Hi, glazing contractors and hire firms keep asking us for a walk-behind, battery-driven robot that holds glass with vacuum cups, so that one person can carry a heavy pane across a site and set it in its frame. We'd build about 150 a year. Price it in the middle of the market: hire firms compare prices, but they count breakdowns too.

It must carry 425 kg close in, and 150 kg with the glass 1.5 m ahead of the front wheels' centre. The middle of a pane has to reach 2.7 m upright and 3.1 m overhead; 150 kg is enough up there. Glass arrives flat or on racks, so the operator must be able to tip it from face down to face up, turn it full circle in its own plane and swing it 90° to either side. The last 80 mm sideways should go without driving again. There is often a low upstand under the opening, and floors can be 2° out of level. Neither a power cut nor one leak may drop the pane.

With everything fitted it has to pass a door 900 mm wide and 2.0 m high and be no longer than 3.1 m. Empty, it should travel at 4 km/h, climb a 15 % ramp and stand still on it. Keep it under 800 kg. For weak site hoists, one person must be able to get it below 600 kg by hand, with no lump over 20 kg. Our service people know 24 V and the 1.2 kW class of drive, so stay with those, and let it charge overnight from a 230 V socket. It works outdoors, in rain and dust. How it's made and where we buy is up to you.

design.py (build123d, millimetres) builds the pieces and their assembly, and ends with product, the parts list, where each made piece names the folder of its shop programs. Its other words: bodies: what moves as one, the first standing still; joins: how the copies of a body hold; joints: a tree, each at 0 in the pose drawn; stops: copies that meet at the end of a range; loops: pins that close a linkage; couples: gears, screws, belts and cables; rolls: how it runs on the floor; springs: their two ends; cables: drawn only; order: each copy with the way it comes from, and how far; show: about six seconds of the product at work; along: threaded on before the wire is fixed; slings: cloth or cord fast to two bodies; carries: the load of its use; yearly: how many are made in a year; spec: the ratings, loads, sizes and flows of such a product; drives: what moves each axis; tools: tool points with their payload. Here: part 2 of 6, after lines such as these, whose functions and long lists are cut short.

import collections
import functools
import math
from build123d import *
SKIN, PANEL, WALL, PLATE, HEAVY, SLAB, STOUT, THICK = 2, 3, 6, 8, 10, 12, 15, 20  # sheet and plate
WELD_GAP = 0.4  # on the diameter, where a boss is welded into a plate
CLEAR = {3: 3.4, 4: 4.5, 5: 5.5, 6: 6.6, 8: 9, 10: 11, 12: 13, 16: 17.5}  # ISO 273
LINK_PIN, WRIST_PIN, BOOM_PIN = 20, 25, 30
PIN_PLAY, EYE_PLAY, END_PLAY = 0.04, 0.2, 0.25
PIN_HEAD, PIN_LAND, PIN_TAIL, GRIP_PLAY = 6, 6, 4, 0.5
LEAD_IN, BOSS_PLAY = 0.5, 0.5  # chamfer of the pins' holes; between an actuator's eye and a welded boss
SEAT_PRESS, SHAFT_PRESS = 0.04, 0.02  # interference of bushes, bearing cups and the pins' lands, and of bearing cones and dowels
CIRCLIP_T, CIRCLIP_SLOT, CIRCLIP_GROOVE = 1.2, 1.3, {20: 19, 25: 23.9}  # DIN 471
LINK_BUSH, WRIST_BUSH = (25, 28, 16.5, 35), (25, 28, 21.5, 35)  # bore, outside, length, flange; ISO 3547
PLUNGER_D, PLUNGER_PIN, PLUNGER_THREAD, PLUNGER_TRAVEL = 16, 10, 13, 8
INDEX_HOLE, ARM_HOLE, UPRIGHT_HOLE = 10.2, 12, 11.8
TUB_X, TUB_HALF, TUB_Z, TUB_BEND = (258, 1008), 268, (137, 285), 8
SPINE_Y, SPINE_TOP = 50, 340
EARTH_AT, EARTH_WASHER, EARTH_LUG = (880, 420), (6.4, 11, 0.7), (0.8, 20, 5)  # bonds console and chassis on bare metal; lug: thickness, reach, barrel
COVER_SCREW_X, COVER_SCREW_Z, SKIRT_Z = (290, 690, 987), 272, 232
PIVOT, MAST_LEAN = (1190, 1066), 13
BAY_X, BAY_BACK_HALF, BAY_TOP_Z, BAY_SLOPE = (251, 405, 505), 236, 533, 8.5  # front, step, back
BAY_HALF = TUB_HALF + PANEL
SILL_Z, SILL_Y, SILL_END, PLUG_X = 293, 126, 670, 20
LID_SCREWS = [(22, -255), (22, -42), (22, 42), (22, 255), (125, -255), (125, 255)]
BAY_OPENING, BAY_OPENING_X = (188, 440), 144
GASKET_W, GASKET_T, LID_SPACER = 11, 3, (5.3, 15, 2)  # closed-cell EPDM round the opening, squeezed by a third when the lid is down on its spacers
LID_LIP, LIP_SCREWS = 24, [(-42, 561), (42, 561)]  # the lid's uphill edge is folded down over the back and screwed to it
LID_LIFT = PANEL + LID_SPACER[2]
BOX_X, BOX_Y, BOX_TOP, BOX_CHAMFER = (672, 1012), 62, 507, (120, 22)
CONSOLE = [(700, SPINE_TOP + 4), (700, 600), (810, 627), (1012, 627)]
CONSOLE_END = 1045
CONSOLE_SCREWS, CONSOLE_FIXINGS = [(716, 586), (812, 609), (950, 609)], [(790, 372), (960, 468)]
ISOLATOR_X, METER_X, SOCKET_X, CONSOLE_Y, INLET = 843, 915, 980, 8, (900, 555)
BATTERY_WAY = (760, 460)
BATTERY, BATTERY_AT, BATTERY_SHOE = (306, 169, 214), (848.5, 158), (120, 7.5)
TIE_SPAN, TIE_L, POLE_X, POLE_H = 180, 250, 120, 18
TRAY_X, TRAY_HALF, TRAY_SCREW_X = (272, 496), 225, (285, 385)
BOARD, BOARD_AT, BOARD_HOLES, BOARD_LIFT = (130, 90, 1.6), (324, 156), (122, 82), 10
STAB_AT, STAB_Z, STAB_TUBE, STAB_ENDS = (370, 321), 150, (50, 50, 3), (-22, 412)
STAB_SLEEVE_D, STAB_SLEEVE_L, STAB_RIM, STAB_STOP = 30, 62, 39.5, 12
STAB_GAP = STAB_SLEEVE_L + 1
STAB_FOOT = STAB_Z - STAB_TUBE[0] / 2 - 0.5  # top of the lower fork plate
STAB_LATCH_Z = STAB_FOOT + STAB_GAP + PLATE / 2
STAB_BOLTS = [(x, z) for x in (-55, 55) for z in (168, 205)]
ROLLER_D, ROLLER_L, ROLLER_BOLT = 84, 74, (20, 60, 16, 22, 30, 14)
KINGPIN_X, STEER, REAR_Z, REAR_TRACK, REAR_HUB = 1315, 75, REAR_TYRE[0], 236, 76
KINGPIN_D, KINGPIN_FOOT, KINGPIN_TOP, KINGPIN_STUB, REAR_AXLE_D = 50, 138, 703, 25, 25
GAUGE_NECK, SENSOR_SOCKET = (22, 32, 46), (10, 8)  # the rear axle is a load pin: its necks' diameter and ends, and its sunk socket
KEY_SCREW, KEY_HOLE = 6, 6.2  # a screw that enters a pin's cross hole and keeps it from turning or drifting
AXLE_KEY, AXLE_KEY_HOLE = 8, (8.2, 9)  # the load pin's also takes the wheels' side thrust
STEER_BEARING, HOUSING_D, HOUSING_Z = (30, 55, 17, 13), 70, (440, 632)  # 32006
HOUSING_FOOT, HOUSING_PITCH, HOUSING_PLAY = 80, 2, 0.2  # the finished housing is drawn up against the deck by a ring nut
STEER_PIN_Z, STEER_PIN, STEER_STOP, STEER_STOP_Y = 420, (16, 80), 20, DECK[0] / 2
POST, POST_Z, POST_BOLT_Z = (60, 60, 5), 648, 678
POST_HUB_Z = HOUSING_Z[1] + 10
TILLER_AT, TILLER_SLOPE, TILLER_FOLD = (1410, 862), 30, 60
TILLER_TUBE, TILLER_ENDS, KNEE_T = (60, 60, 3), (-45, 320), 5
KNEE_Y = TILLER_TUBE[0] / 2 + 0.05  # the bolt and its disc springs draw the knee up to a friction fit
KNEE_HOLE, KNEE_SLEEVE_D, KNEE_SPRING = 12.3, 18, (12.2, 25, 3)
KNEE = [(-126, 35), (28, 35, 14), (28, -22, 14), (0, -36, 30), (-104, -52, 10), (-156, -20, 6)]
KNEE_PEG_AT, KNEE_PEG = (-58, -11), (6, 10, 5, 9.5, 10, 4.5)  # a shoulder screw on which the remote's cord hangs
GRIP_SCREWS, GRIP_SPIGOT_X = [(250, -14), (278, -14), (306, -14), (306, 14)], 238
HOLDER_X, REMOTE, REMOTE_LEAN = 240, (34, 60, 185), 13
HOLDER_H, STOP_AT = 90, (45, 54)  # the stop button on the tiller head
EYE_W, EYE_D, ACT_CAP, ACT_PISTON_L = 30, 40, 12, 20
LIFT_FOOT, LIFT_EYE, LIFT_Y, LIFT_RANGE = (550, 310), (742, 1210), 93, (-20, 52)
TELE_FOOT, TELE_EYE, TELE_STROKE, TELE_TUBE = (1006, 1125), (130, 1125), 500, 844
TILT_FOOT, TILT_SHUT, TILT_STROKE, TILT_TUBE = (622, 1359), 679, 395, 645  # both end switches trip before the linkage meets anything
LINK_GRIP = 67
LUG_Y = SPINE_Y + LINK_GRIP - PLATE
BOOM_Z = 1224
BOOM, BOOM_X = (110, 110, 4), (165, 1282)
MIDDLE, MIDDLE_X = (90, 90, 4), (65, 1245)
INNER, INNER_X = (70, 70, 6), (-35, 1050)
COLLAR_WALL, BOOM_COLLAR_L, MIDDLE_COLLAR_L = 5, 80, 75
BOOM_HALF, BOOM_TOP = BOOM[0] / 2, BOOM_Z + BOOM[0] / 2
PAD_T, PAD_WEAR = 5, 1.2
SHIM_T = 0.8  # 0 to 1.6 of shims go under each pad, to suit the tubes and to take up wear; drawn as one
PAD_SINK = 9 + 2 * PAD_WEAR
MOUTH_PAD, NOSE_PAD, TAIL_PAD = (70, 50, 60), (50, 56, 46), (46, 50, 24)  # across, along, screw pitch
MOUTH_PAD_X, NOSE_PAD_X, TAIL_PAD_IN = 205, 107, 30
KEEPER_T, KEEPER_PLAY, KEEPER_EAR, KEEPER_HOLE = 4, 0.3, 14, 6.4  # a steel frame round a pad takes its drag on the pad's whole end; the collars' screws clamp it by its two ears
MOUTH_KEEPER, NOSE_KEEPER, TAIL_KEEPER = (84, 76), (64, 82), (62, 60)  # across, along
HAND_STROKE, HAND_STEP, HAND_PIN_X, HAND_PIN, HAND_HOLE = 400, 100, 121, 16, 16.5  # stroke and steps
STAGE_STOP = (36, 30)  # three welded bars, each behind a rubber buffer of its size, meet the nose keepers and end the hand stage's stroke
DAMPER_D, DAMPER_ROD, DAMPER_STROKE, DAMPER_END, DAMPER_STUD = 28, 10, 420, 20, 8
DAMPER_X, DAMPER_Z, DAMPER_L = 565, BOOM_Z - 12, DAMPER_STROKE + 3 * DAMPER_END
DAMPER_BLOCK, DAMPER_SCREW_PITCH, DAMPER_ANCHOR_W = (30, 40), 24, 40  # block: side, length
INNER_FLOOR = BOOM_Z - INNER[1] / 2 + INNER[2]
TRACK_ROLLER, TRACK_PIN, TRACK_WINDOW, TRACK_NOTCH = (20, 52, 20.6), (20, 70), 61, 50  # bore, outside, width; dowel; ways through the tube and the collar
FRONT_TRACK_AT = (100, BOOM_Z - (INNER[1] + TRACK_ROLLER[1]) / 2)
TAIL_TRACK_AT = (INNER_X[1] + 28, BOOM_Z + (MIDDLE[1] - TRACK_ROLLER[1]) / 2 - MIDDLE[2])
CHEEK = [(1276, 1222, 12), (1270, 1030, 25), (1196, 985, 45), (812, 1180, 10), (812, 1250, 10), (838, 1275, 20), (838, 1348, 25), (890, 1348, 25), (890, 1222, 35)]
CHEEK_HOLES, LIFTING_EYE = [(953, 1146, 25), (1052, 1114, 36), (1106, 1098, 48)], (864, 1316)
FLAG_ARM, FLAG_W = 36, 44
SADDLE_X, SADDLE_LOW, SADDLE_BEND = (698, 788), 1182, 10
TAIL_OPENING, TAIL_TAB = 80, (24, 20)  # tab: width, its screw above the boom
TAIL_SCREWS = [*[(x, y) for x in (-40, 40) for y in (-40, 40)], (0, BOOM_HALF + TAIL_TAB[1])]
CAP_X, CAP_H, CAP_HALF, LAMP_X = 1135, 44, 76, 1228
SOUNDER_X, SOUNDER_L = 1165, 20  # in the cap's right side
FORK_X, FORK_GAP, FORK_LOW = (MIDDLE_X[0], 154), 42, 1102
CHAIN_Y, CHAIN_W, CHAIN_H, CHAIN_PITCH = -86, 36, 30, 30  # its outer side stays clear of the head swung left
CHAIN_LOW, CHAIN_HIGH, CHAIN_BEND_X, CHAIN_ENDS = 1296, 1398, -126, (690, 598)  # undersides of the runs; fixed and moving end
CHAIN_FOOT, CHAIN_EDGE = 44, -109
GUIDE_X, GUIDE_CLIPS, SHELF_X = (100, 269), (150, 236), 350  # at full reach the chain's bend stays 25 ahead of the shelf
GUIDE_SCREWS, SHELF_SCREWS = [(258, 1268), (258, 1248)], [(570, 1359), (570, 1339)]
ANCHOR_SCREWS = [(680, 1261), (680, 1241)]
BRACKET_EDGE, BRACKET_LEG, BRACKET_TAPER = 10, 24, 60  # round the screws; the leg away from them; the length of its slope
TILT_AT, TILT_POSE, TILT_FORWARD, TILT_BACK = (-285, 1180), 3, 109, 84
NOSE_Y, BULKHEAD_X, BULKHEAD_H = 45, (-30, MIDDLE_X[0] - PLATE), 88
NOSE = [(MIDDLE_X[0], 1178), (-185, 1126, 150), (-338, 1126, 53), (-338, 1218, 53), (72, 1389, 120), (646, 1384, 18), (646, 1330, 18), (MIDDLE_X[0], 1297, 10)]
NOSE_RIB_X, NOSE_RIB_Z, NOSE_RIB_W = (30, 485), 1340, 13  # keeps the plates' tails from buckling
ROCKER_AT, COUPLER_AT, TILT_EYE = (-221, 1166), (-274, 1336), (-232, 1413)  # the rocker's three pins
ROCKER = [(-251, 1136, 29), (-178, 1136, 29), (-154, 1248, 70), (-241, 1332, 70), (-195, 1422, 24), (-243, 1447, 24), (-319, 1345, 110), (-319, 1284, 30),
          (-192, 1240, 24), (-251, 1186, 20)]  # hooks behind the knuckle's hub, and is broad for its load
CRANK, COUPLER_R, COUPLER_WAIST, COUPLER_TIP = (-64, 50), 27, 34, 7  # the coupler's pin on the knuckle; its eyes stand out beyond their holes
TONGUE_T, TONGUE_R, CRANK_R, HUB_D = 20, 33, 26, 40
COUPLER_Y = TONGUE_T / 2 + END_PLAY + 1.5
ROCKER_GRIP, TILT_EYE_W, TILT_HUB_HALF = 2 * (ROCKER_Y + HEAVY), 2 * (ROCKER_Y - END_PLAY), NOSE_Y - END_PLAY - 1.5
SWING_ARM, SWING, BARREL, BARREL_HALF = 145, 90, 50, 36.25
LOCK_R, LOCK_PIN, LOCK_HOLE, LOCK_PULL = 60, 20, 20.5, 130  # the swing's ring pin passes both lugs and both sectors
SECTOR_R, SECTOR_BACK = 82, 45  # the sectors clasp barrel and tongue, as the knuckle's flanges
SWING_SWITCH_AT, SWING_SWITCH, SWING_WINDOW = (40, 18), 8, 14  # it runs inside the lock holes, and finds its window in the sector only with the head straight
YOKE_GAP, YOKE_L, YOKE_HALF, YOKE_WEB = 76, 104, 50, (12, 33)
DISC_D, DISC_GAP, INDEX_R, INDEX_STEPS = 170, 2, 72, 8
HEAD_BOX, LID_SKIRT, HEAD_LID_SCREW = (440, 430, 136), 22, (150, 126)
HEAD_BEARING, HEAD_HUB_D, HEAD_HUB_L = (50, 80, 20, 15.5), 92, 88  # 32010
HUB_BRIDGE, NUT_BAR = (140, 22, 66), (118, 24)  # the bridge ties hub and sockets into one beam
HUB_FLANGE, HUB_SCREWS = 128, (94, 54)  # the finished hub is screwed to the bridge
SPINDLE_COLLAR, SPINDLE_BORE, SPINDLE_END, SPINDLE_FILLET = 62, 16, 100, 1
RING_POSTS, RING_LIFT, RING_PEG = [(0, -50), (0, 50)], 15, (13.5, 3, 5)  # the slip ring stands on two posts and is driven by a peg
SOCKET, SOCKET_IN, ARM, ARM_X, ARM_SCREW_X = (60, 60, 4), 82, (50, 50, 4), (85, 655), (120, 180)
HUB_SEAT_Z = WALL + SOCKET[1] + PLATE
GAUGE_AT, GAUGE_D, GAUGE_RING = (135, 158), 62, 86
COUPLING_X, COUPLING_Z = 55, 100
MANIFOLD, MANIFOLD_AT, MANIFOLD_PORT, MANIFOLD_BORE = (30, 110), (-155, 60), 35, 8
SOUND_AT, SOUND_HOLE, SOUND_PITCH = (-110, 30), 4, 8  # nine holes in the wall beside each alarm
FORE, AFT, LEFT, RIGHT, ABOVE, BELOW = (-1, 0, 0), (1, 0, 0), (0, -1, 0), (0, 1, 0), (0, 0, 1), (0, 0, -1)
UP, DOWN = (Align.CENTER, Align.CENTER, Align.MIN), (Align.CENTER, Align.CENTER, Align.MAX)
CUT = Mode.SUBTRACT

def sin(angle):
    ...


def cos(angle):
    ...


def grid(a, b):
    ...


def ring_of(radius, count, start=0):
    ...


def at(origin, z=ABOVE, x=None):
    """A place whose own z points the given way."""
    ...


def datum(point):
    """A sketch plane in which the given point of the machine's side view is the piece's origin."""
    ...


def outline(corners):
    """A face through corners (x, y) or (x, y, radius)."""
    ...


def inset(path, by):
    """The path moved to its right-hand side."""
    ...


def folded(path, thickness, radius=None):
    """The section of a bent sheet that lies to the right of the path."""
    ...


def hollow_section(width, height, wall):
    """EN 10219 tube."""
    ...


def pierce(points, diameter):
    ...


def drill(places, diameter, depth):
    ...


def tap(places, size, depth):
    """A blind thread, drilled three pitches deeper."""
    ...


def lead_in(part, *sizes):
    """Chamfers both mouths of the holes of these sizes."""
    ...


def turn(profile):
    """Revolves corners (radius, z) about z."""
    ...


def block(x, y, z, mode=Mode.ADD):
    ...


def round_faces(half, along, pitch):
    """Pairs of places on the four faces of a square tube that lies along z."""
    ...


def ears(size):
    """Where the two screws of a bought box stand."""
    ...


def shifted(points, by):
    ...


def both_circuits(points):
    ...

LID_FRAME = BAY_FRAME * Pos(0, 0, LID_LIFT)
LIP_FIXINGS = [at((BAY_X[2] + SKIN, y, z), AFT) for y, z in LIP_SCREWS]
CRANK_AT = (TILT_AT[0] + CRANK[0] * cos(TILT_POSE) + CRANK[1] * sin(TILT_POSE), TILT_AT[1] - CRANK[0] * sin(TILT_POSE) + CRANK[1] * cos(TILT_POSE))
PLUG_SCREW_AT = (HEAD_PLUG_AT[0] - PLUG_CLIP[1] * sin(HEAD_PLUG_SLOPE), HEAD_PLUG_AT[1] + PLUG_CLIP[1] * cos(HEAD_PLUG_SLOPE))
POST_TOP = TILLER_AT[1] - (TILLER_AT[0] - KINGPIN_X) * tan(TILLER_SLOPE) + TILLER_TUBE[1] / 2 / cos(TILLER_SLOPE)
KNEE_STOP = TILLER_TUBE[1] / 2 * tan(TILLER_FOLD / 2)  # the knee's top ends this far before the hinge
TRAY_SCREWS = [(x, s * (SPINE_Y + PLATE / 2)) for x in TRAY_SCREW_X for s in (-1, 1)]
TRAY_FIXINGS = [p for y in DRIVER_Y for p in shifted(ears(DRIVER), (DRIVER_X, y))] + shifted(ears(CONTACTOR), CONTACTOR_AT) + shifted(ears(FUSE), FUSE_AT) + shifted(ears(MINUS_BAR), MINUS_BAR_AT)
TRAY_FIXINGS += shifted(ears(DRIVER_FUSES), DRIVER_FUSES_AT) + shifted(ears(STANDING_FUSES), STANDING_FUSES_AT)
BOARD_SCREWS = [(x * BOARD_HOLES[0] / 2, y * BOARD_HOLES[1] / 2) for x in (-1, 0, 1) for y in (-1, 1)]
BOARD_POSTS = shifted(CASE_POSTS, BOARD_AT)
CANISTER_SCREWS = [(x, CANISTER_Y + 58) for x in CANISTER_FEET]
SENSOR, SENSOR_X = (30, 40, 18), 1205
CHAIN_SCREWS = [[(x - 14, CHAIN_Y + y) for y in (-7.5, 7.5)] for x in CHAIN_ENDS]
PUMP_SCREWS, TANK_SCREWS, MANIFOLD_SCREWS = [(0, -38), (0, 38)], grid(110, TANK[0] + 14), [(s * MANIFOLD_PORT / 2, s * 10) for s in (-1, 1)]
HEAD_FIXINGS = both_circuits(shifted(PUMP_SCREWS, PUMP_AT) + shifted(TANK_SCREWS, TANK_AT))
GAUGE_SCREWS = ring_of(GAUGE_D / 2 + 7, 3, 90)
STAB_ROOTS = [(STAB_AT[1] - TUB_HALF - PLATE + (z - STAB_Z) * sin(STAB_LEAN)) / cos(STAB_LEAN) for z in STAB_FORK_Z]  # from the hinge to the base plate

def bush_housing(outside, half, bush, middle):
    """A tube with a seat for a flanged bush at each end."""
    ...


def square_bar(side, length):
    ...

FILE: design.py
def make_sill():
    _, step, back = BAY_X
    with BuildPart() as sill:
        with BuildSketch(datum((step, TUB_HALF))):
            add(outline([(step - SKIN, TUB_HALF), (SILL_END, TUB_HALF), (SILL_END, SILL_Y, 4), (back - 4, SILL_Y, 4), (back - 4, BAY_BACK_HALF - 4, 3), (step - SKIN, BAY_BACK_HALF - 4)]))
        extrude(amount=SKIN)
    return sill.part


def bay_plan(front, overhang=0):
    """The compartment's top, seen square to its slope."""
    step, back = [(x - BAY_X[0]) / cos(BAY_SLOPE) for x in (BAY_X[1], BAY_X[2] + overhang)]
    half = [(front, BAY_HALF, 2 * PANEL), (step, BAY_HALF, 2), (step, BAY_BACK_HALF, 2), (back, BAY_BACK_HALF, 2 * SKIN)]
    return outline(half + [(x, -y, r) for x, y, r in half[::-1]])


def make_bay_rim():
    with BuildPart() as rim:
        with BuildSketch():
            add(bay_plan(0))
            with Locations((BAY_OPENING_X, 0)):
                RectangleRounded(*BAY_OPENING, 12, mode=CUT)
            pierce(LID_SCREWS, CLEAR[5])
            pierce([(PLUG_X, 0)], 16)
        extrude(amount=PANEL)
    return rim.part


def make_lid_gasket():
    with BuildPart() as gasket:
        with BuildSketch():
            RectangleRounded(BAY_OPENING[0] + 2 * GASKET_W, BAY_OPENING[1] + 2 * GASKET_W, 12 + GASKET_W)
            RectangleRounded(*BAY_OPENING, 12, mode=CUT)
        extrude(amount=GASKET_T)
    return gasket.part


def make_bay_lid():
    fold = (BAY_X[2] + SKIN - BAY_X[0] + (LID_LIFT + SKIN) * sin(BAY_SLOPE)) / cos(BAY_SLOPE)
    with BuildPart() as lid:
        with BuildSketch(Plane.XZ):
            add(folded([(0, SKIN), (fold, SKIN), (fold - LID_LIP * sin(BAY_SLOPE), SKIN - LID_LIP * cos(BAY_SLOPE))], SKIN))
        extrude(amount=BAY_HALF, both=True)
        with BuildSketch():
            add(bay_plan(8, LID_LIP))
            pierce([(12, 0)], 48)
            pierce(LID_SCREWS, CLEAR[5])
        extrude(amount=2 * LID_LIP, both=True, mode=Mode.INTERSECT)
        drill([LID_FRAME.inverse() * place for place in LIP_FIXINGS], CLEAR[5], SKIN)
    return lid.part


BOX_PLAN = [(BOX_X[1], -BOX_Y), (BOX_X[1], -TUB_HALF - SKIN), (BOX_X[0], -TUB_HALF - SKIN), (BOX_X[0], -BOX_CHAMFER[0]), (BOX_X[0] + BOX_CHAMFER[1] - 4, -BOX_Y - SKIN)]
BOX_CORNER = (BOX_X[1], -TUB_HALF - SKIN)


def make_left_box_wall():
    with BuildPart() as wall:
        with BuildSketch(datum(BOX_CORNER)):
            add(folded(BOX_PLAN, SKIN))
        extrude(amount=BOX_TOP - SKIRT_Z)
        block((BOX_X[0] - BOX_X[1], BOX_X[0] - BOX_X[1] + 3 * SKIN), (0, SKIN + 4), (0, TUB_Z[1] + 1 - SKIRT_Z), CUT)
        block((BOX_X[0] - BOX_X[1], -100), (SKIN, TUB_HALF), (0, TUB_Z[1] + 1 - SKIRT_Z), CUT)  # the front stands on the tub
        drill([at((x - BOX_X[1], 0, COVER_SCREW_Z - SKIRT_Z), LEFT) for x in COVER_SCREW_X[1:]], CLEAR[6], SKIN)
    return wall.part


def make_right_box_wall():
    with BuildPart() as wall:
        add(mirror(make_left_box_wall(), Plane.XZ, mode=Mode.PRIVATE))
    return wall.part


def box_top(screws):
    with BuildPart() as top:
        with BuildSketch(datum(BOX_CORNER)):
            add(outline([(*p, 2 * SKIN) for p in BOX_PLAN[:-1]] + [(BOX_PLAN[-1][0] + 0.6, -BOX_Y)]))
            if screws:
                pierce(screws, CLEAR[5])
        extrude(amount=PANEL)
    return top.part


def make_left_box_top():
    return box_top(CANISTER_SCREWS)


def make_right_box_top():
    return box_top([])


def console_side(inlet):
    _, brow, crease, _ = CONSOLE
    with BuildPart() as cheek:
        with BuildSketch(datum(brow)):
            add(outline([(brow[0], SPINE_TOP - 15, 5), (1000, 440, 20), (CONSOLE_END, 470, 10), (CONSOLE_END, crease[1], 4), (*crease, 2 * PANEL), (*brow, 2 * PANEL)]))
            pierce(CONSOLE_SCREWS, CLEAR[5])
            pierce(CONSOLE_FIXINGS, CLEAR[6])
            pierce([BATTERY_WAY], 70)
            if inlet:
                pierce([INLET], 32.5)
                pierce([EARTH_AT], CLEAR[6])
        extrude(amount=SKIN)
    return cheek.part


def make_left_console_side():
    return console_side(False)


def make_right_console_side():
    return console_side(True)


def make_console_top():
    top = CONSOLE[-1][1] - CONSOLE[1][1]
    with BuildPart() as panel:
        with BuildSketch(datum(CONSOLE[1])):
            add(folded(CONSOLE, PANEL))
        extrude(amount=SPINE_Y + PLATE, both=True)
        for x, hole in ((ISOLATOR_X, 25.5), (METER_X, 52.5), (SOCKET_X, 25.5)):
            drill([at((x - CONSOLE[1][0], top, -CONSOLE_Y), RIGHT)], hole, PANEL)
    return panel.part


def make_console_rail():
    _, brow, crease, back = inset(CONSOLE, PANEL)
    _, low_brow, low_crease, _ = inset(CONSOLE, 30)
    with BuildPart() as rail:
        with BuildSketch(datum(CONSOLE[1])):
            add(outline([(*brow, PANEL + 1), (*crease, PANEL + 1), (back[0] - 30, back[1]), (back[0] - 30, low_crease[1], 4), (*low_crease, 10), (brow[0], low_brow[1] - 6)]))
            pierce(CONSOLE_SCREWS, 5)
        extrude(amount=WALL)
    return rail.part


def make_tray():
    with BuildPart() as tray:
        with BuildSketch(datum((sum(TRAY_X) / 2, 0))):
            with Locations((sum(TRAY_X) / 2, 0)):
                RectangleRounded(TRAY_X[1] - TRAY_X[0], 2 * TRAY_HALF, 10)
            with Locations((345, 0)):
                RectangleRounded(110, 80, 12, mode=CUT)  # cable ways
            with Locations((440, -185), (440, 185)):
                RectangleRounded(80, 50, 12, mode=CUT)
            pierce(TRAY_SCREWS, CLEAR[4])
            pierce(TRAY_FIXINGS, 4)
            pierce(BOARD_POSTS, 3)
        extrude(amount=WALL)
    return tray.part


def make_logic_board():
    with BuildPart() as board:
        with BuildSketch():
            RectangleRounded(*BOARD[:2], 2)
            pierce(BOARD_SCREWS, 3.2)
        extrude(amount=BOARD[2])
    return board.part


def make_battery_shoe():
    (length, rim), half = BATTERY_SHOE, BATTERY[1] / 2 + 0.5
    with BuildPart() as shoe:
        with BuildSketch():
            add(outline([(-20, -half - rim, 6), (length, -half - rim, 2), (length, -half, 2), (0, -half, 4), (0, half, 4), (length, half, 2), (length, half + rim, 2), (-20, half + rim, 6)]))
        extrude(amount=WALL)
    return shoe.part


def make_battery_bar():
    with BuildPart() as bar:
        with BuildSketch():
            RectangleRounded(30, TIE_SPAN + 15, 5)
            pierce([(0, -TIE_SPAN / 2), (0, TIE_SPAN / 2)], CLEAR[6])
        extrude(amount=WALL)
    return bar.part


# ================================================================ stabilisers
def make_stabiliser_base():
    with BuildPart() as base:
        with BuildSketch(datum((0, STAB_Z))):
            add(outline([(-70, STAB_FOOT - PLATE - 8, 6), (70, STAB_FOOT - PLATE - 8, 6), (70, 220, 12), (-70, 220, 12)]))
            pierce(STAB_BOLTS, CLEAR[10])
        extrude(amount=PLATE)
    return base.part


def stabiliser_fork(root):
    r = STAB_RIM
    with BuildPart() as fork:
        with BuildSketch():
            add(outline([(-r, root), (-r, -r, 4), (r, -r, r), (r, root)]))
            pierce([(0, 0)], LINK_PIN)
            with PolarLocations(r, 2, -90, 180):  # notches for the latch
                Rectangle(2 * PLUNGER_TRAVEL + 1, INDEX_HOLE + 0.2, mode=CUT)
        extrude(amount=PLATE)
        lead_in(fork, LINK_PIN)
    return fork.part


def make_stabiliser_fork():
    return stabiliser_fork(STAB_ROOTS[0])


def make_upper_stabiliser_fork():
    return stabiliser_fork(STAB_ROOTS[1])


def make_stabiliser_front():
    with BuildPart() as front:
        Box(STAB_ROOTS[0] + STAB_RIM - 4, STAB_GAP + 2 * PLATE, PANEL, align=(Align.MIN, Align.MIN, Align.MIN))
    return front.part


def make_stabiliser_stop():
    return square_bar(STAB_STOP, STAB_GAP)


def make_stabiliser_arm():
    with BuildPart() as arm:
        with BuildSketch(Plane.XY.offset(STAB_ENDS[0])):
            add(hollow_section(*STAB_TUBE))
        extrude(amount=STAB_ENDS[1] - STAB_ENDS[0])
        drill([at((0, STAB_TUBE[1] / 2, 0), RIGHT)], STAB_SLEEVE_D, STAB_TUBE[1])
    return arm.part


def ring(outside, bore, length, edge=0.5):
    """A plain turned sleeve."""
    with BuildPart() as sleeve:
        Cylinder(outside / 2, length, align=UP)
        drill([(0, 0, length)], bore, length)
        chamfer(sleeve.edges().filter_by(GeomType.CIRCLE), edge)
    return sleeve.part


def make_stabiliser_sleeve():
    return ring(STAB_SLEEVE_D - 0.2, LINK_PIN + 0.5, STAB_SLEEVE_L)


def make_stabiliser_end():
    with BuildPart() as end:
        with BuildSketch():
            RectangleRounded(STAB_TUBE[0], STAB_TUBE[1], 2 * STAB_TUBE[2])
            pierce([(0, 0)], 16)
        extrude(amount=THICK)
    return end.part


def make_latch_block():
    foot = STAB_Z + STAB_TUBE[1] / 2 - STAB_LATCH_Z
    with BuildPart() as lug:
        with BuildSketch():
            add(outline([(-16, foot), (16, foot), (16, 16, 12), (-16, 16, 12)]))
            pierce([(0, 0)], PLUNGER_D)
        extrude(amount=SLAB)
    return lug.part


def make_roller():
    r, bore, seat = ROLLER_D / 2, LINK_PIN / 2 + 0.25, ROLLER_BOLT[1] - 1
    with BuildPart() as roller:
        turn([(bore, 0), (r, 0, 6), (r, ROLLER_L, 14), (17, ROLLER_L), (17, seat), (bore, seat)])
    return roller.part


# ================================================================ steering and tiller
def make_kingpin():
    r, seat, stub = KINGPIN_D / 2, STEER_BEARING[0] / 2, KINGPIN_STUB / 2 - 0.02
    low, high, step, top = [z - REAR_Z for z in (*HOUSING_Z, POST_HUB_Z, KINGPIN_TOP)]
    foot, tight, land = KINGPIN_FOOT - REAR_Z, seat + SHAFT_PRESS / 2, low + STEER_BEARING[2] + 3
    with BuildPart() as pin:
        turn([(0, foot), (r - 2, foot), (r, foot + 2), (r, low - 6), (r - 1, low - 5), (seat + 4, low - 5), (seat + 4, low), (tight, low), (tight, land), (seat, land + 2),
              (seat, step - 1), (seat - 1, step), (stub, step), (stub, top - 1), (stub - 1, top), (0, top)])
        drill([at((0, r, 0), RIGHT)], REAR_AXLE_D, KINGPIN_D)
        drill([at((-r, 0, 0), FORE)], SENSOR_SOCKET[0] + 2, r)
        drill([at((r, 0, 0), AFT)], AXLE_KEY, r)
        drill([at((r, 0, STEER_PIN_Z - REAR_Z), AFT)], STEER_PIN[0], KINGPIN_D)
        drill([at((r, 0, POST_BOLT_Z - REAR_Z), AFT)], 10.2, KINGPIN_D)
    return pin.part


def make_post_hub():
    bore, r, flange, seat, top = KINGPIN_STUB / 2, POST[0] / 2 - POST[2] - 0.3, POST[0] / 2 - 3, POST_Z - POST_HUB_Z, KINGPIN_TOP - POST_HUB_Z
    with BuildPart() as hub:
        turn([(bore + 0.5, 0), (flange - 0.5, 0), (flange, 0.5), (flange, seat), (r, seat), (r, top - 1), (r - 1, top), (bore + 0.5, top), (bore, top - 0.5), (bore, 0.5)])
        drill([at((POST[0] / 2, 0, POST_BOLT_Z - POST_HUB_Z), AFT)], 10.2, POST[0])
    return hub.part


def make_tiller_post():
    with BuildPart() as post:
        extrude(hollow_section(*POST), amount=POST_TOP - POST_Z + POST[0])
        split(bisect_by=Plane(origin=(0, 0, POST_TOP - POST_Z), z_dir=(-sin(TILLER_SLOPE), 0, cos(TILLER_SLOPE))), keep=Keep.BOTTOM)
        drill([at((POST[0] / 2, 0, POST_BOLT_Z - POST_Z), AFT)], 10.2, POST[0])
    return post.part


def make_knee_plate():
    with BuildPart() as plate:
        with BuildSketch():
            add(outline(KNEE))
            pierce([(0, 0)], KNEE_HOLE)
            pierce([KNEE_PEG_AT], KNEE_PEG[2])
        extrude(amount=KNEE_T)
    return plate.part


def make_knee_top():
    with BuildPart() as top:
        block((KNEE[0][0], -KNEE_STOP), (-KNEE_Y, KNEE_Y), (0, KNEE_T))
    return top.part


def make_tiller_arm():
    half = TILLER_TUBE[0] / 2
    with BuildPart() as arm:
        with BuildSketch(Plane.XY.offset(TILLER_ENDS[0])):
            add(hollow_section(*TILLER_TUBE))
        extrude(amount=TILLER_ENDS[1] - TILLER_ENDS[0])
        drill([at((half, 0, 0), AFT)], KNEE_SLEEVE_D, 2 * half)
        drill([at((half, up, x), AFT) for x, up in GRIP_SCREWS], CLEAR[6], 2 * half)
    return arm.part


def make_tiller_sleeve():
    return ring(KNEE_SLEEVE_D - 0.2, KNEE_HOLE, TILLER_TUBE[0])


def make_remote_holder():
    lean = TILLER_SLOPE - REMOTE_LEAN
    with BuildPart() as holder:
        with BuildSketch():
            add(folded([(HOLDER_H * sin(lean), HOLDER_H * cos(lean)), (0, 0), (-54, 0)], PANEL))
        extrude(amount=24, both=True)
    return holder.part


# ================================================================ pins and spacers
def headed_pin(size, grip):
    """Head on z = 0, shank downward, with a DIN 471 groove behind the grip. The land under the head runs up a taper and is tight in its plate, so that the pin can't turn."""
    r, land, head, groove = (size - PIN_PLAY) / 2, (size + SEAT_PRESS) / 2, size / 2 + 5, CIRCLIP_GROOVE[size] / 2
    first, second = -grip - GRIP_PLAY, -grip - GRIP_PLAY - CIRCLIP_SLOT
    end = second - PIN_TAIL
    with BuildPart() as pin:
        turn([(0, end), (r - 1, end), (r, end + 1), (r, second), (groove, second), (groove, first), (r, first), (r, -PIN_LAND - 2), (land, -PIN_LAND), (land, 0),
              (head, 0), (head, PIN_HEAD - 1), (head - 1, PIN_HEAD), (0, PIN_HEAD)])
    return pin.part


NOSE_GRIP, CHEEK_GRIP, FORK_GRIP, STAB_GRIP = 2 * (NOSE_Y + PLATE), BOOM[0] + 2 * PLATE, FORK_GAP + 2 * SLAB, STAB_GAP + 2 * PLATE


def make_link_pin():
    return headed_pin(LINK_PIN, LINK_GRIP)


def make_cheek_pin():
    return headed_pin(LINK_PIN, CHEEK_GRIP)


def make_fork_pin():
    return headed_pin(LINK_PIN, FORK_GRIP)


def make_stabiliser_pin():
    return headed_pin(LINK_PIN, STAB_GRIP)


def make_wrist_pin():
    return headed_pin(WRIST_PIN, NOSE_GRIP)


def make_rocker_pin():
    return headed_pin(WRIST_PIN, ROCKER_GRIP)


def plain_pin(size, length):
    with BuildPart() as pin:
        Cylinder((size - PIN_PLAY) / 2, length)
        chamfer(pin.edges().filter_by(GeomType.CIRCLE), 1)
    return pin.part


def make_crank_pin():
    """It lies flush between the rockers; the tongue's key screw enters its cross hole."""
    with BuildPart() as pin:
        add(plain_pin(WRIST_PIN, 2 * (COUPLER_Y + STOUT)))
        drill([at((0, WRIST_PIN / 2, 0), RIGHT)], KEY_HOLE, WRIST_PIN)
    return pin.part


def make_boom_pin():
    return plain_pin(BOOM_PIN, CHEEK_GRIP + 2 * (PLATE + 3))


def make_pin_flag():
    with BuildPart() as flag:
        with BuildSketch():
            with Locations((0, FLAG_ARM / 2)):
                SlotCenterToCenter(FLAG_ARM, FLAG_W, rotation=90)
            pierce([(0, 0)], BOOM_PIN + WELD_GAP / 2)
            pierce([(0, FLAG_ARM)], CLEAR[8])
        extrude(amount=PLATE)
    return flag.part


def spacer(inner, outer, pin=LINK_PIN):
    """A boss that is welded to its plate on a mandrel, and fills the pin up to an actuator's eye."""
    return ring(pin + 14, pin + 0.5, outer - inner - BOSS_PLAY)


def make_foot_spacer():
    return spacer(SPINE_Y + PLATE, LIFT_Y - EYE_W / 2)


def make_cheek_spacer():
    return spacer(EYE_W / 2, BOOM_HALF)


def make_nose_spacer():
    return spacer(TILT_EYE_W / 2, NOSE_Y, WRIST_PIN)


# ================================================================ boom: tubes lie along z from their mouth, x to the right, y up
def make_boom():
    half, wall = BOOM_HALF, BOOM[2]
    with BuildPart() as boom:
        extrude(hollow_section(*BOOM), amount=BOOM_X[1] - BOOM_X[0])
        drill(round_faces(half, MOUTH_PAD_X - BOOM_X[0], MOUTH_PAD[2]), KEEPER_HOLE, wall)
        drill([at((-half, z - BOOM_Z, x - BOOM_X[0]), FORE) for x, z in ANCHOR_SCREWS + GUIDE_SCREWS], 5, wall)
        drill([at((half, LIFT_EYE[1] - BOOM_Z, LIFT_EYE[0] - BOOM_X[0]), AFT)], CLEAR[16], 2 * half)  # run-out for the bosses' threads
        drill([at((0, half, SENSOR_X + x - BOOM_X[0]), RIGHT) for x, _ in ears(SENSOR)], 4, wall)
    return boom.part


def half_collar(tube, length, pad_at, pad, faces=4):
    """The left one of two channels that are clamped round a tube's mouth and welded."""
    half = tube[0] / 2 + COLLAR_WALL
    with BuildPart() as collar:
        extrude(folded([(0, -half), (-half, -half), (-half, half), (0, half)], COLLAR_WALL, 2 * tube[2]), amount=length, dir=ABOVE)
        drill([place for place in round_faces(half, pad_at, pad[2])[:2 * faces] if place.position.X < 0], KEEPER_HOLE, COLLAR_WALL)
    return collar.part


def make_boom_collar():
    return half_collar(BOOM, BOOM_COLLAR_L, MOUTH_PAD_X - BOOM_X[0], MOUTH_PAD)


def make_cheek():
    with BuildPart() as cheek:
        with BuildSketch(datum(PIVOT)):
            add(outline(CHEEK))
            for x, z, size in CHEEK_HOLES:
                pierce([(x, z)], size)
            with Locations(LIFTING_EYE):
                SlotOverall(40, 24, rotation=90, mode=CUT)
            pierce([PIVOT], BOOM_PIN)
            pierce([(PIVOT[0], PIVOT[1] + FLAG_ARM)], 8)
            pierce([TELE_FOOT], LINK_PIN)
        extrude(amount=PLATE)
        lead_in(cheek, LINK_PIN, BOOM_PIN)
    return cheek.part


def make_saddle():
    half, low = LUG_Y + PLATE, SADDLE_LOW - BOOM_TOP
    with BuildPart() as saddle:
        with BuildSketch():
            add(folded([(-half, low), (-half, PLATE), (half, PLATE), (half, low)], PLATE, SADDLE_BEND))
        extrude(amount=SADDLE_X[1] - SADDLE_X[0])
        fillet(saddle.edges().filter_by(Axis.X).group_by(Axis.Y)[0], 26)
        drill([at((half, LIFT_EYE[1] - BOOM_TOP, LIFT_EYE[0] - SADDLE_X[0]), AFT)], LINK_PIN, 2 * half)
    return saddle.part


def make_saddle_gusset():
    width = LUG_Y - BOOM_HALF
    with BuildPart() as gusset:
        with BuildSketch():
            add(outline([(0, 0), (width, 0, SADDLE_BEND + 1), (width, -32), (0, -44)]))
        extrude(amount=WALL)
    return gusset.part


def make_saddle_boss():
    return ring(40, 16, LIFT_Y - EYE_W / 2 - END_PLAY - BOOM_HALF)


def make_tail_frame():
    with BuildPart() as frame:
        with BuildSketch():
            RectangleRounded(BOOM[0], BOOM[1], 2 * BOOM[2])
            with Locations((0, BOOM_HALF)):
                SlotCenterToCenter(2 * TAIL_TAB[1], TAIL_TAB[0], rotation=90)
            pierce([(0, 0)], TAIL_OPENING)
            pierce(TAIL_SCREWS, 6)
        extrude(amount=PLATE)
    return frame.part


CAP_SECTION = [(-BOOM_HALF, 1), (-CAP_HALF, CAP_H), (CAP_HALF, CAP_H), (BOOM_HALF, 1)]


def cap_face():
    left, top_left, top_right, right = CAP_SECTION
    return outline([left, (*top_left, 2 * SKIN), (*top_right, 2 * SKIN), right])


def make_tail_cover():
    with BuildPart() as cover:
        with BuildSketch():
            RectangleRounded(BOOM[0], BOOM[1], 2 * BOOM[2])
            pierce(TAIL_SCREWS[:-1], CLEAR[6])
        extrude(amount=PANEL)
    return cover.part


def make_cap_back():
    with BuildPart() as back:
        with BuildSketch():
            add(cap_face())
            pierce([(0, TAIL_TAB[1])], CLEAR[6])
        extrude(amount=PANEL)
    return back.part


def signal_places():
    """Both lamps and the sounder, on the middle of the cap's sloping sides, in the cap's own frame."""
    (x0, y0), (x1, y1) = CAP_SECTION[3], CAP_SECTION[2]
    return [at((s * (0.55 * x0 + 0.45 * x1), 0.55 * y0 + 0.45 * y1, along - CAP_X), (s * (y1 - y0), x0 - x1, 0), ABOVE) for s, along in ((-1, LAMP_X), (1, LAMP_X), (1, SOUNDER_X))]

def make_cap_hood():
    with BuildPart() as hood:
        extrude(folded(CAP_SECTION, SKIN), amount=BOOM_X[1] + PLATE - CAP_X, dir=ABOVE)
        drill([place * Pos(0, 0, 1) for place in signal_places()], 16.2, SKIN + 2)
    return hood.part


def make_cap_front():
    with BuildPart() as front:
        with BuildSketch():
            add(cap_face())
            pierce([(0, CAP_H / 2)], 16.2)
        extrude(amount=SKIN)
    return front.part


def make_middle_stage():
    half, wall = MIDDLE[0] / 2, MIDDLE[2]
    with BuildPart() as stage:
        extrude(hollow_section(*MIDDLE), amount=MIDDLE_X[1] - MIDDLE_X[0])
        drill(round_faces(half, NOSE_PAD_X - MIDDLE_X[0], NOSE_PAD[2])[:6], KEEPER_HOLE, wall)
        drill([at((0, -half, FRONT_TRACK_AT[0] - MIDDLE_X[0]), LEFT)], TRACK_WINDOW, wall)
        drill(round_faces(half, MIDDLE_X[1] - TAIL_PAD_IN - MIDDLE_X[0], TAIL_PAD[2]), 4, wall)
        drill([at((half, 0, HAND_PIN_X - MIDDLE_X[0]), AFT)], HAND_HOLE, 2 * half)
    return stage.part


def make_middle_collar():
    with BuildPart() as collar:
        add(half_collar(MIDDLE, MIDDLE_COLLAR_L, NOSE_PAD_X - MIDDLE_X[0], NOSE_PAD, 3))
        roller = FRONT_TRACK_AT[0] - MIDDLE_X[0]
        block((-FORK_GAP / 2, 0), (-MIDDLE[1], 0), (roller - TRACK_NOTCH / 2, roller + TRACK_NOTCH / 2), CUT)
        drill([at((-MIDDLE[0] / 2 - COLLAR_WALL, 0, HAND_PIN_X - MIDDLE_X[0]), FORE)], HAND_HOLE, COLLAR_WALL)
    return collar.part


def make_right_middle_collar():
    with BuildPart() as collar:
        add(mirror(make_middle_collar(), Plane.YZ, mode=Mode.PRIVATE))
    return collar.part


FORK_TOP = BOOM_Z - MIDDLE[1] / 2 - COLLAR_WALL


def make_fork_plate():
    with BuildPart() as plate:
        with BuildSketch(datum(TELE_EYE)):
            add(outline([(FORK_X[0] + WALL, FORK_TOP), (FORK_X[0] + WALL, FORK_LOW), (FORK_X[1], FORK_LOW, 14), (FORK_X[1], FORK_TOP, 8)]))
            pierce([TELE_EYE, FRONT_TRACK_AT], LINK_PIN)
        extrude(amount=SLAB)
        lead_in(plate, LINK_PIN)
    return plate.part


def make_fork_web():
    with BuildPart() as web:
        Box(FORK_GRIP + 8, FORK_TOP - FORK_LOW, WALL, align=(Align.CENTER, Align.MAX, Align.MIN))
    return web.part


def make_inner_stage():
    half, wall = INNER[0] / 2, INNER[2]
    with BuildPart() as stage:
        extrude(hollow_section(*INNER), amount=INNER_X[1] - INNER_X[0])
        drill(round_faces(half, INNER_X[1] - TAIL_PAD_IN - INNER_X[0], TAIL_PAD[2]), 4, wall)
        with Locations(*round_faces(half, DAMPER_X - DAMPER_BLOCK[0] / 2 - INNER_X[0], DAMPER_SCREW_PITCH)[6:]):
            CounterSinkHole(CLEAR[6] / 2, 1.12 * 6, depth=wall, counter_sink_angle=90)
        drill([at((half, 0, HAND_PIN_X + x - INNER_X[0]), AFT) for x in range(0, HAND_STROKE + 1, HAND_STEP)], HAND_HOLE, 2 * half)
    return stage.part


def make_roller_lug():
    """Carries the tail rollers' pin behind the inner stage's side wall."""
    (x, z), low = TAIL_TRACK_AT, BOOM_Z - INNER[1] / 2 + 2 * INNER[2]
    with BuildPart() as lug:
        with BuildSketch(datum(TAIL_TRACK_AT)):
            add(outline([(INNER_X[1], low), (x + 18, low, 20), (x + 18, z + 17, 12), (INNER_X[1], z + 17)]))
            pierce([TAIL_TRACK_AT], TRACK_PIN[0])
        extrude(amount=WALL)
        lead_in(lug, TRACK_PIN[0])
    return lug.part


def make_stop_bar():
    with BuildPart() as bar:
        Box(*STAGE_STOP, KEEPER_T, align=UP)
    return bar.part


def make_stop_buffer():
    with BuildPart() as buffer:
        Box(*STAGE_STOP, PAD_T, align=UP)
    return buffer.part


def make_damper_block():
    """It lies on the inner stage's floor and takes the stud of the damper's case."""
    side, length = DAMPER_BLOCK
    with BuildPart() as foot:
        Box(side, length, side, align=UP)
        drill([at((side / 2, 0, DAMPER_Z - INNER_FLOOR), AFT)], DAMPER_STUD, side)
        tap([at((0, s * DAMPER_SCREW_PITCH / 2, 0), BELOW) for s in (-1, 1)], 6, 13)
    return foot.part


def make_damper_anchor():
    """It spans the middle stage's tail and takes the stud of the damper's rod."""
    with BuildPart() as anchor:
        with BuildSketch():
            Rectangle(DAMPER_ANCHOR_W, MIDDLE[1] - MIDDLE[2])
            pierce([(0, DAMPER_Z - BOOM_Z)], CLEAR[DAMPER_STUD])
        extrude(amount=PLATE)
    return anchor.part


def pad_outline(size, play=0):
    """The pads at the mouths are notched for their keepers' ears."""
    across, along, pitch = size
    with BuildSketch() as face:
        Rectangle(across + play, along + play)
        if size is not TAIL_PAD:
            with Locations(*[(s * (pitch + KEEPER_EAR) / 2, 0) for s in (-1, 1)]):
                SlotCenterToCenter(KEEPER_EAR, KEEPER_EAR + KEEPER_PLAY - play, mode=CUT)
    return face.sketch


def slide_pad(size, thickness=PAD_T):
    """A tail pad is screwed on; the others lie loose in their keepers. A shim has its pad's outline."""
    with BuildPart() as pad:
        extrude(pad_outline(size), amount=thickness)
        if size is TAIL_PAD:
            with Locations(*[(s * size[2] / 2, 0, thickness) for s in (-1, 1)]):
                CounterSinkHole(CLEAR[4] / 2, PAD_SINK / 2, counter_sink_angle=90) if thickness == PAD_T else Hole(CLEAR[4] / 2)
        if size is NOSE_PAD:
            drill([(0, HAND_PIN_X - NOSE_PAD_X, thickness)], HAND_PIN + 2, thickness)
    return pad.part


def pad_keeper(size, pad):
    with BuildPart() as keeper:
        with BuildSketch():
            RectangleRounded(*size, 2)
            add(pad_outline(pad, KEEPER_PLAY), mode=CUT)
            if pad is not TAIL_PAD:
                pierce([(s * pad[2] / 2, 0) for s in (-1, 1)], 6)
        extrude(amount=KEEPER_T)
    return keeper.part


def make_mouth_pad():
    return slide_pad(MOUTH_PAD)


def make_nose_pad():
    return slide_pad(NOSE_PAD)


def make_tail_pad():
    return slide_pad(TAIL_PAD)


def make_mouth_shim():
    return slide_pad(MOUTH_PAD, SHIM_T)


def make_nose_shim():
    return slide_pad(NOSE_PAD, SHIM_T)


def make_tail_shim():
    return slide_pad(TAIL_PAD, SHIM_T)


def make_mouth_keeper():
    return pad_keeper(MOUTH_KEEPER, MOUTH_PAD)


def make_nose_keeper():
    return pad_keeper(NOSE_KEEPER, NOSE_PAD)


def make_tail_keeper():
    return pad_keeper(TAIL_KEEPER, TAIL_PAD)


def make_chain_guide():
    """Its leg stands on the boom behind the collar."""
    (start, end), (screw_x, low) = GUIDE_X, GUIDE_SCREWS[-1]
    with BuildPart() as guide:
        with BuildSketch():
            add(folded([(CHAIN_EDGE + PANEL, CHAIN_H + 2), (CHAIN_EDGE + PANEL, 0), (-BOOM_HALF, 0), (-BOOM_HALF, low - BRACKET_EDGE - CHAIN_LOW)], PANEL))
        extrude(amount=end - start)
        block((CHAIN_EDGE - 1, CHAIN_EDGE + 3 * PANEL), (-PANEL, 2 * CHAIN_H), (GUIDE_CLIPS[0] - start, GUIDE_CLIPS[1] - start), CUT)
        block((-BOOM_HALF - 3 * PANEL, 0), (low - CHAIN_LOW - 2 * BRACKET_EDGE, 0), (0, 2 * screw_x - end - start), CUT)
        drill([at((-BOOM_HALF, z - CHAIN_LOW, x - start), AFT) for x, z in GUIDE_SCREWS], CLEAR[5], PANEL)
    return guide.part


def chain_shelf(inner, length, end, screws):
    """An angle that carries one end of the chain; its leg slopes down to its two screws."""
    x, top = CHAIN_ENDS[end], (CHAIN_LOW, CHAIN_HIGH)[end]
    toe, drop = screws[-1][0] - BRACKET_EDGE - x, top - screws[-1][1] + BRACKET_EDGE
    knee = max(toe - BRACKET_TAPER, -length)
    with BuildPart() as shelf:
        with BuildSketch():
            add(folded([(CHAIN_EDGE, 0), (inner, 0), (inner, -drop)], PANEL))
        extrude(amount=-length)
        with BuildSketch(Plane.ZY.offset(-inner)):
            add(outline([(-length - 1, -BRACKET_LEG), (knee, -BRACKET_LEG), (toe, -drop), (-length - 1, -drop)]))
        extrude(amount=PANEL, mode=CUT)
        drill([at((y, 0, along - x), RIGHT) for along, y in CHAIN_SCREWS[end]], CLEAR[5], PANEL)
        drill([at((inner, z - top, along - x), AFT) for along, z in screws], CLEAR[5], PANEL)
    return shelf.part


def make_chain_anchor():
    return chain_shelf(-BOOM_HALF, 76, 0, ANCHOR_SCREWS)


def make_chain_shelf():
    return chain_shelf(-NOSE_Y - PLATE, CHAIN_ENDS[1] - SHELF_X, 1, SHELF_SCREWS)


# ================================================================ nose and wrist
def make_nose_plate():
    with BuildPart() as plate:
        with BuildSketch(datum(TILT_AT)):
            add(outline(NOSE))
            pierce([TILT_AT, ROCKER_AT, TILT_FOOT], WRIST_PIN)
            pierce([PLUG_SCREW_AT], 4)
            pierce(SHELF_SCREWS, 5)
        extrude(amount=PLATE)
        lead_in(plate, WRIST_PIN)
    return plate.part


def make_nose_rib():
    with BuildPart() as rib:
        Box(NOSE_RIB_X[1] - NOSE_RIB_X[0], NOSE_RIB_W, PLATE, align=(Align.MIN, Align.CENTER, Align.MIN))
    return rib.part


def make_bulkhead():
    with BuildPart() as bulkhead:
        with BuildSketch():
            Rectangle(2 * NOSE_Y, BULKHEAD_H)
            with Locations((0, WELD_GAP)):  # the tube lies on the opening's lower edge
                RectangleRounded(INNER[0] + 2 * WELD_GAP, INNER[1] + 2 * WELD_GAP, 2 * INNER[2], mode=CUT)
        extrude(amount=PLATE)
    return bulkhead.part


def make_rocker():
    with BuildPart() as rocker:
        with BuildSketch(datum(ROCKER_AT)):
            add(outline(ROCKER))
            pierce([ROCKER_AT], HUB_D)
            pierce([COUPLER_AT, TILT_EYE], WRIST_PIN)
        extrude(amount=HEAVY)
        lead_in(rocker, WRIST_PIN)
    return rocker.part


def make_coupler():
    length = math.dist(CRANK_AT, COUPLER_AT)
    with BuildPart() as link:
        with BuildSketch() as face:
            with Locations((-COUPLER_TIP / 2, 0), (length + COUPLER_TIP / 2, 0)):
                SlotCenterToCenter(COUPLER_TIP, 2 * COUPLER_R)
            Rectangle(length, COUPLER_WAIST, align=(Align.MIN, Align.CENTER))
            fillet([v for v in face.vertices() if abs(abs(v.Y) - COUPLER_WAIST / 2) < 0.01], 15)
            pierce([(0, 0), (length, 0)], LINK_BUSH[1])
        extrude(amount=STOUT)
        lead_in(link, LINK_BUSH[1])
    return link.part


def make_coupler_bridge():
    with BuildPart() as bridge:
        Box(PLATE, COUPLER_WAIST - 6, 2 * COUPLER_Y)
    return bridge.part


def make_tongue():
    front, root, (x, z) = BARREL / 2 - SWING_ARM, SECTOR_BACK - SWING_ARM + 2, CRANK
    with BuildPart() as tongue:
        with BuildSketch():
            Circle(TONGUE_R)
            add(outline([(0, -TONGUE_R), (front, -TONGUE_R), (front, TONGUE_R), (root, TONGUE_R, 4), (x - CRANK_R + 2, z + CRANK_R, 20), (x + CRANK_R, z + CRANK_R, 20), (22, 22)]))
            pierce([(0, 0)], HUB_D)
            pierce([CRANK], WRIST_PIN)
        extrude(amount=TONGUE_T)
        lead_in(tongue, WRIST_PIN)
        drill([at((x, z + CRANK_R, TONGUE_T / 2), RIGHT)], KEY_SCREW, CRANK_R)
    return tongue.part


def make_tilt_hub():
    return bush_housing(HUB_D - 0.2, TILT_HUB_HALF, WRIST_BUSH, WRIST_BUSH[1])


def make_barrel():
    with BuildPart() as barrel:
        Box(BARREL, BARREL, 2 * BARREL_HALF)
        Hole(WRIST_BUSH[1] / 2)
    return barrel.part


def make_sector():
    with BuildPart() as sector:
        with BuildSketch():
            Circle(SECTOR_R)
            with Locations((SECTOR_R - SECTOR_BACK, 0)):
                Rectangle(2 * SECTOR_R, 2 * SECTOR_R, mode=Mode.INTERSECT)
            with Locations((-WELD_GAP / 2, WELD_GAP / 2)):  # barrel and tongue lie against the opening's front and one of its sides
                Rectangle(BARREL + WELD_GAP, BARREL + WELD_GAP, mode=CUT)
                Rectangle(SECTOR_R, TONGUE_T + WELD_GAP, align=(Align.MAX, Align.CENTER), mode=CUT)
            pierce([(LOCK_R * cos(a), LOCK_R * sin(a)) for a in (-SWING, 0, SWING)], LOCK_HOLE)
            pierce([SWING_SWITCH_AT], SWING_WINDOW)
        extrude(amount=SLAB)
    return sector.part


def make_yoke_lug():
    with BuildPart() as lug:
        with BuildSketch():
            add(outline([(YOKE_L, -YOKE_HALF), (YOKE_L, YOKE_HALF), (60, YOKE_HALF, 60), (-28, 22, 20), (-28, -22, 20), (60, -YOKE_HALF, 60)]))
            pierce([(0, 0)], WRIST_PIN)
            pierce([(LOCK_R, 0)], LOCK_HOLE)
            pierce([SWING_SWITCH_AT], SWING_SWITCH)
        extrude(amount=STOUT)
        lead_in(lug, WRIST_PIN)
    return lug.part


def make_yoke_web():
    with BuildPart() as web:
        Box(YOKE_WEB[0], YOKE_GAP, SLAB, align=(Align.MAX, Align.CENTER, Align.CENTER))
    return web.part


def make_index_disc():
    with BuildPart() as disc:
        with BuildSketch():
            Circle(DISC_D / 2)
            pierce([(0, 0)], SPINDLE_COLLAR + WELD_GAP)
            pierce([(INDEX_R, 0)], PLUNGER_D)
        extrude(amount=SLAB)
    return disc.part


def make_spindle():
    collar, seat, bore, back = SPINDLE_COLLAR / 2, HEAD_BEARING[0] / 2, SPINDLE_BORE / 2, -DISC_GAP - SLAB
    tight, land = seat + SHAFT_PRESS / 2, WALL + HEAD_BEARING[2] + 3
    with BuildPart() as spindle:
        turn([(bore + 1, back), (collar - 1, back), (collar, back + 1), (collar, WALL), (tight, WALL, SPINDLE_FILLET), (tight, land), (seat, land + 2), (seat, SPINDLE_END - 1), (seat - 1, SPINDLE_END),
              (bore + 0.5, SPINDLE_END), (bore, SPINDLE_END - 0.5), (bore, back + 1)])
        drill([(RING_PEG[0], 0, SPINDLE_END)], RING_PEG[1] + 0.2, RING_PEG[2] + 2)
    return spindle.part


# ================================================================ head
GAUGE_PLACES = [(s * GAUGE_AT[0], GAUGE_AT[1]) for s in (1, -1)]


def make_head_back():
    with BuildPart() as back:
        with BuildSketch():
            RectangleRounded(*HEAD_BOX[:2], 2 * PANEL)
            pierce([(0, 0)], HEAD_HUB_D + HOUSING_PLAY)
            pierce(ring_of(INDEX_R, INDEX_STEPS), INDEX_HOLE)
            pierce(both_circuits([(x, 0) for x in ARM_SCREW_X]), CLEAR[8])
            pierce(GAUGE_PLACES, GAUGE_D + 1)
            pierce([p for place in GAUGE_PLACES for p in shifted(GAUGE_SCREWS, place)], 4)
            pierce(HEAD_FIXINGS, 5)
            pierce(both_circuits(shifted(MANIFOLD_SCREWS, MANIFOLD_AT)), 4)
        extrude(amount=WALL)
    return back.part


def make_head_wall():
    x, y, depth = HEAD_BOX[0] / 2, HEAD_BOX[1] / 2, HEAD_BOX[2]
    with BuildPart() as wall:
        with BuildSketch(Plane.XY.offset(WALL)):
            add(folded([(PANEL - x, y), (x, y), (x, PANEL - y)], PANEL))
        extrude(amount=depth - WALL)
        block((x - PANEL, x), (-SOCKET[0] / 2 - 0.2, SOCKET[0] / 2 + 0.2), (0, WALL + SOCKET[1] + 0.2), CUT)
        drill([at((s * COUPLING_X, y, COUPLING_Z), RIGHT) for s in (-1, 1)], 16.2, PANEL)
        drill([at((x, s * HEAD_LID_SCREW[0], HEAD_LID_SCREW[1]), AFT) for s in (-1, 1)], CLEAR[5], PANEL)
        with Locations(at((x, *SOUND_AT), AFT)), GridLocations(SOUND_PITCH, SOUND_PITCH, 3, 3):
            Hole(SOUND_HOLE / 2, PANEL)
    return wall.part


def make_head_lid():
    x, y, top = HEAD_BOX[0] / 2 + SKIN, HEAD_BOX[1] / 2 + SKIN, HEAD_BOX[2] + 2 * SKIN
    with BuildPart() as lid:
        for plane, half, other in ((Plane.XZ, x, y), (Plane.YZ, y, x)):
            with BuildSketch(plane):
                add(folded([(-half, top - LID_SKIRT), (-half, top), (half, top), (half, top - LID_SKIRT)], SKIN))
            extrude(amount=other - 2 * SKIN - 1, both=True)
        drill([at((x, s * HEAD_LID_SCREW[0], HEAD_LID_SCREW[1]), AFT) for s in (-1, 1)], CLEAR[5], 2 * x)
    return lid.part


def make_arm_socket():
    with BuildPart() as socket:
        extrude(hollow_section(*SOCKET), amount=HEAD_BOX[0] / 2 - SOCKET_IN)
        drill([at((SOCKET[0] / 2, 0, x - SOCKET_IN), AFT) for x in ARM_SCREW_X], CLEAR[8], SOCKET[2])
    return socket.part


def make_head_hub():
    r, flange, seat, wide, bore = HEAD_HUB_D / 2, HUB_FLANGE / 2, (HEAD_BEARING[1] - SEAT_PRESS) / 2, HEAD_BEARING[2], HEAD_BEARING[1] / 2 - 2.5
    with BuildPart() as hub:
        turn([(seat + 0.5, 0), (r - 1, 0), (r, 1), (r, HUB_SEAT_Z), (flange, HUB_SEAT_Z), (flange, HEAD_HUB_L - 1), (flange - 1, HEAD_HUB_L), (seat + 0.5, HEAD_HUB_L), (seat, HEAD_HUB_L - 0.5),
              (seat, HEAD_HUB_L - wide), (bore, HEAD_HUB_L - wide), (bore, WALL + wide), (seat, WALL + wide), (seat, 0.5)])
        tap([(x, y, HEAD_HUB_L) for x, y in RING_POSTS], 4, 10)
        drill([(x, y, HEAD_HUB_L) for x, y in grid(*HUB_SCREWS)], CLEAR[8], HEAD_HUB_L - HUB_SEAT_Z)
    return hub.part


def make_hub_bridge():
    reach, end, waist = HUB_BRIDGE
    with BuildPart() as bridge:
        with BuildSketch():
            add(outline(both_circuits([(reach, -end, 5), (reach, end, 5), (0, waist, waist)])))
            pierce([(0, 0)], HEAD_HUB_D + HOUSING_PLAY)
            pierce(grid(*HUB_SCREWS), 8)
        extrude(amount=PLATE)
    return bridge.part


def make_nut_bar():
    with BuildPart() as bar:
        Box(*NUT_BAR, SLAB, align=(Align.MIN, Align.CENTER, Align.MIN))
        drill([(x - ARM_X[0], 0, SLAB) for x in ARM_SCREW_X], 8, SLAB)
    return bar.part
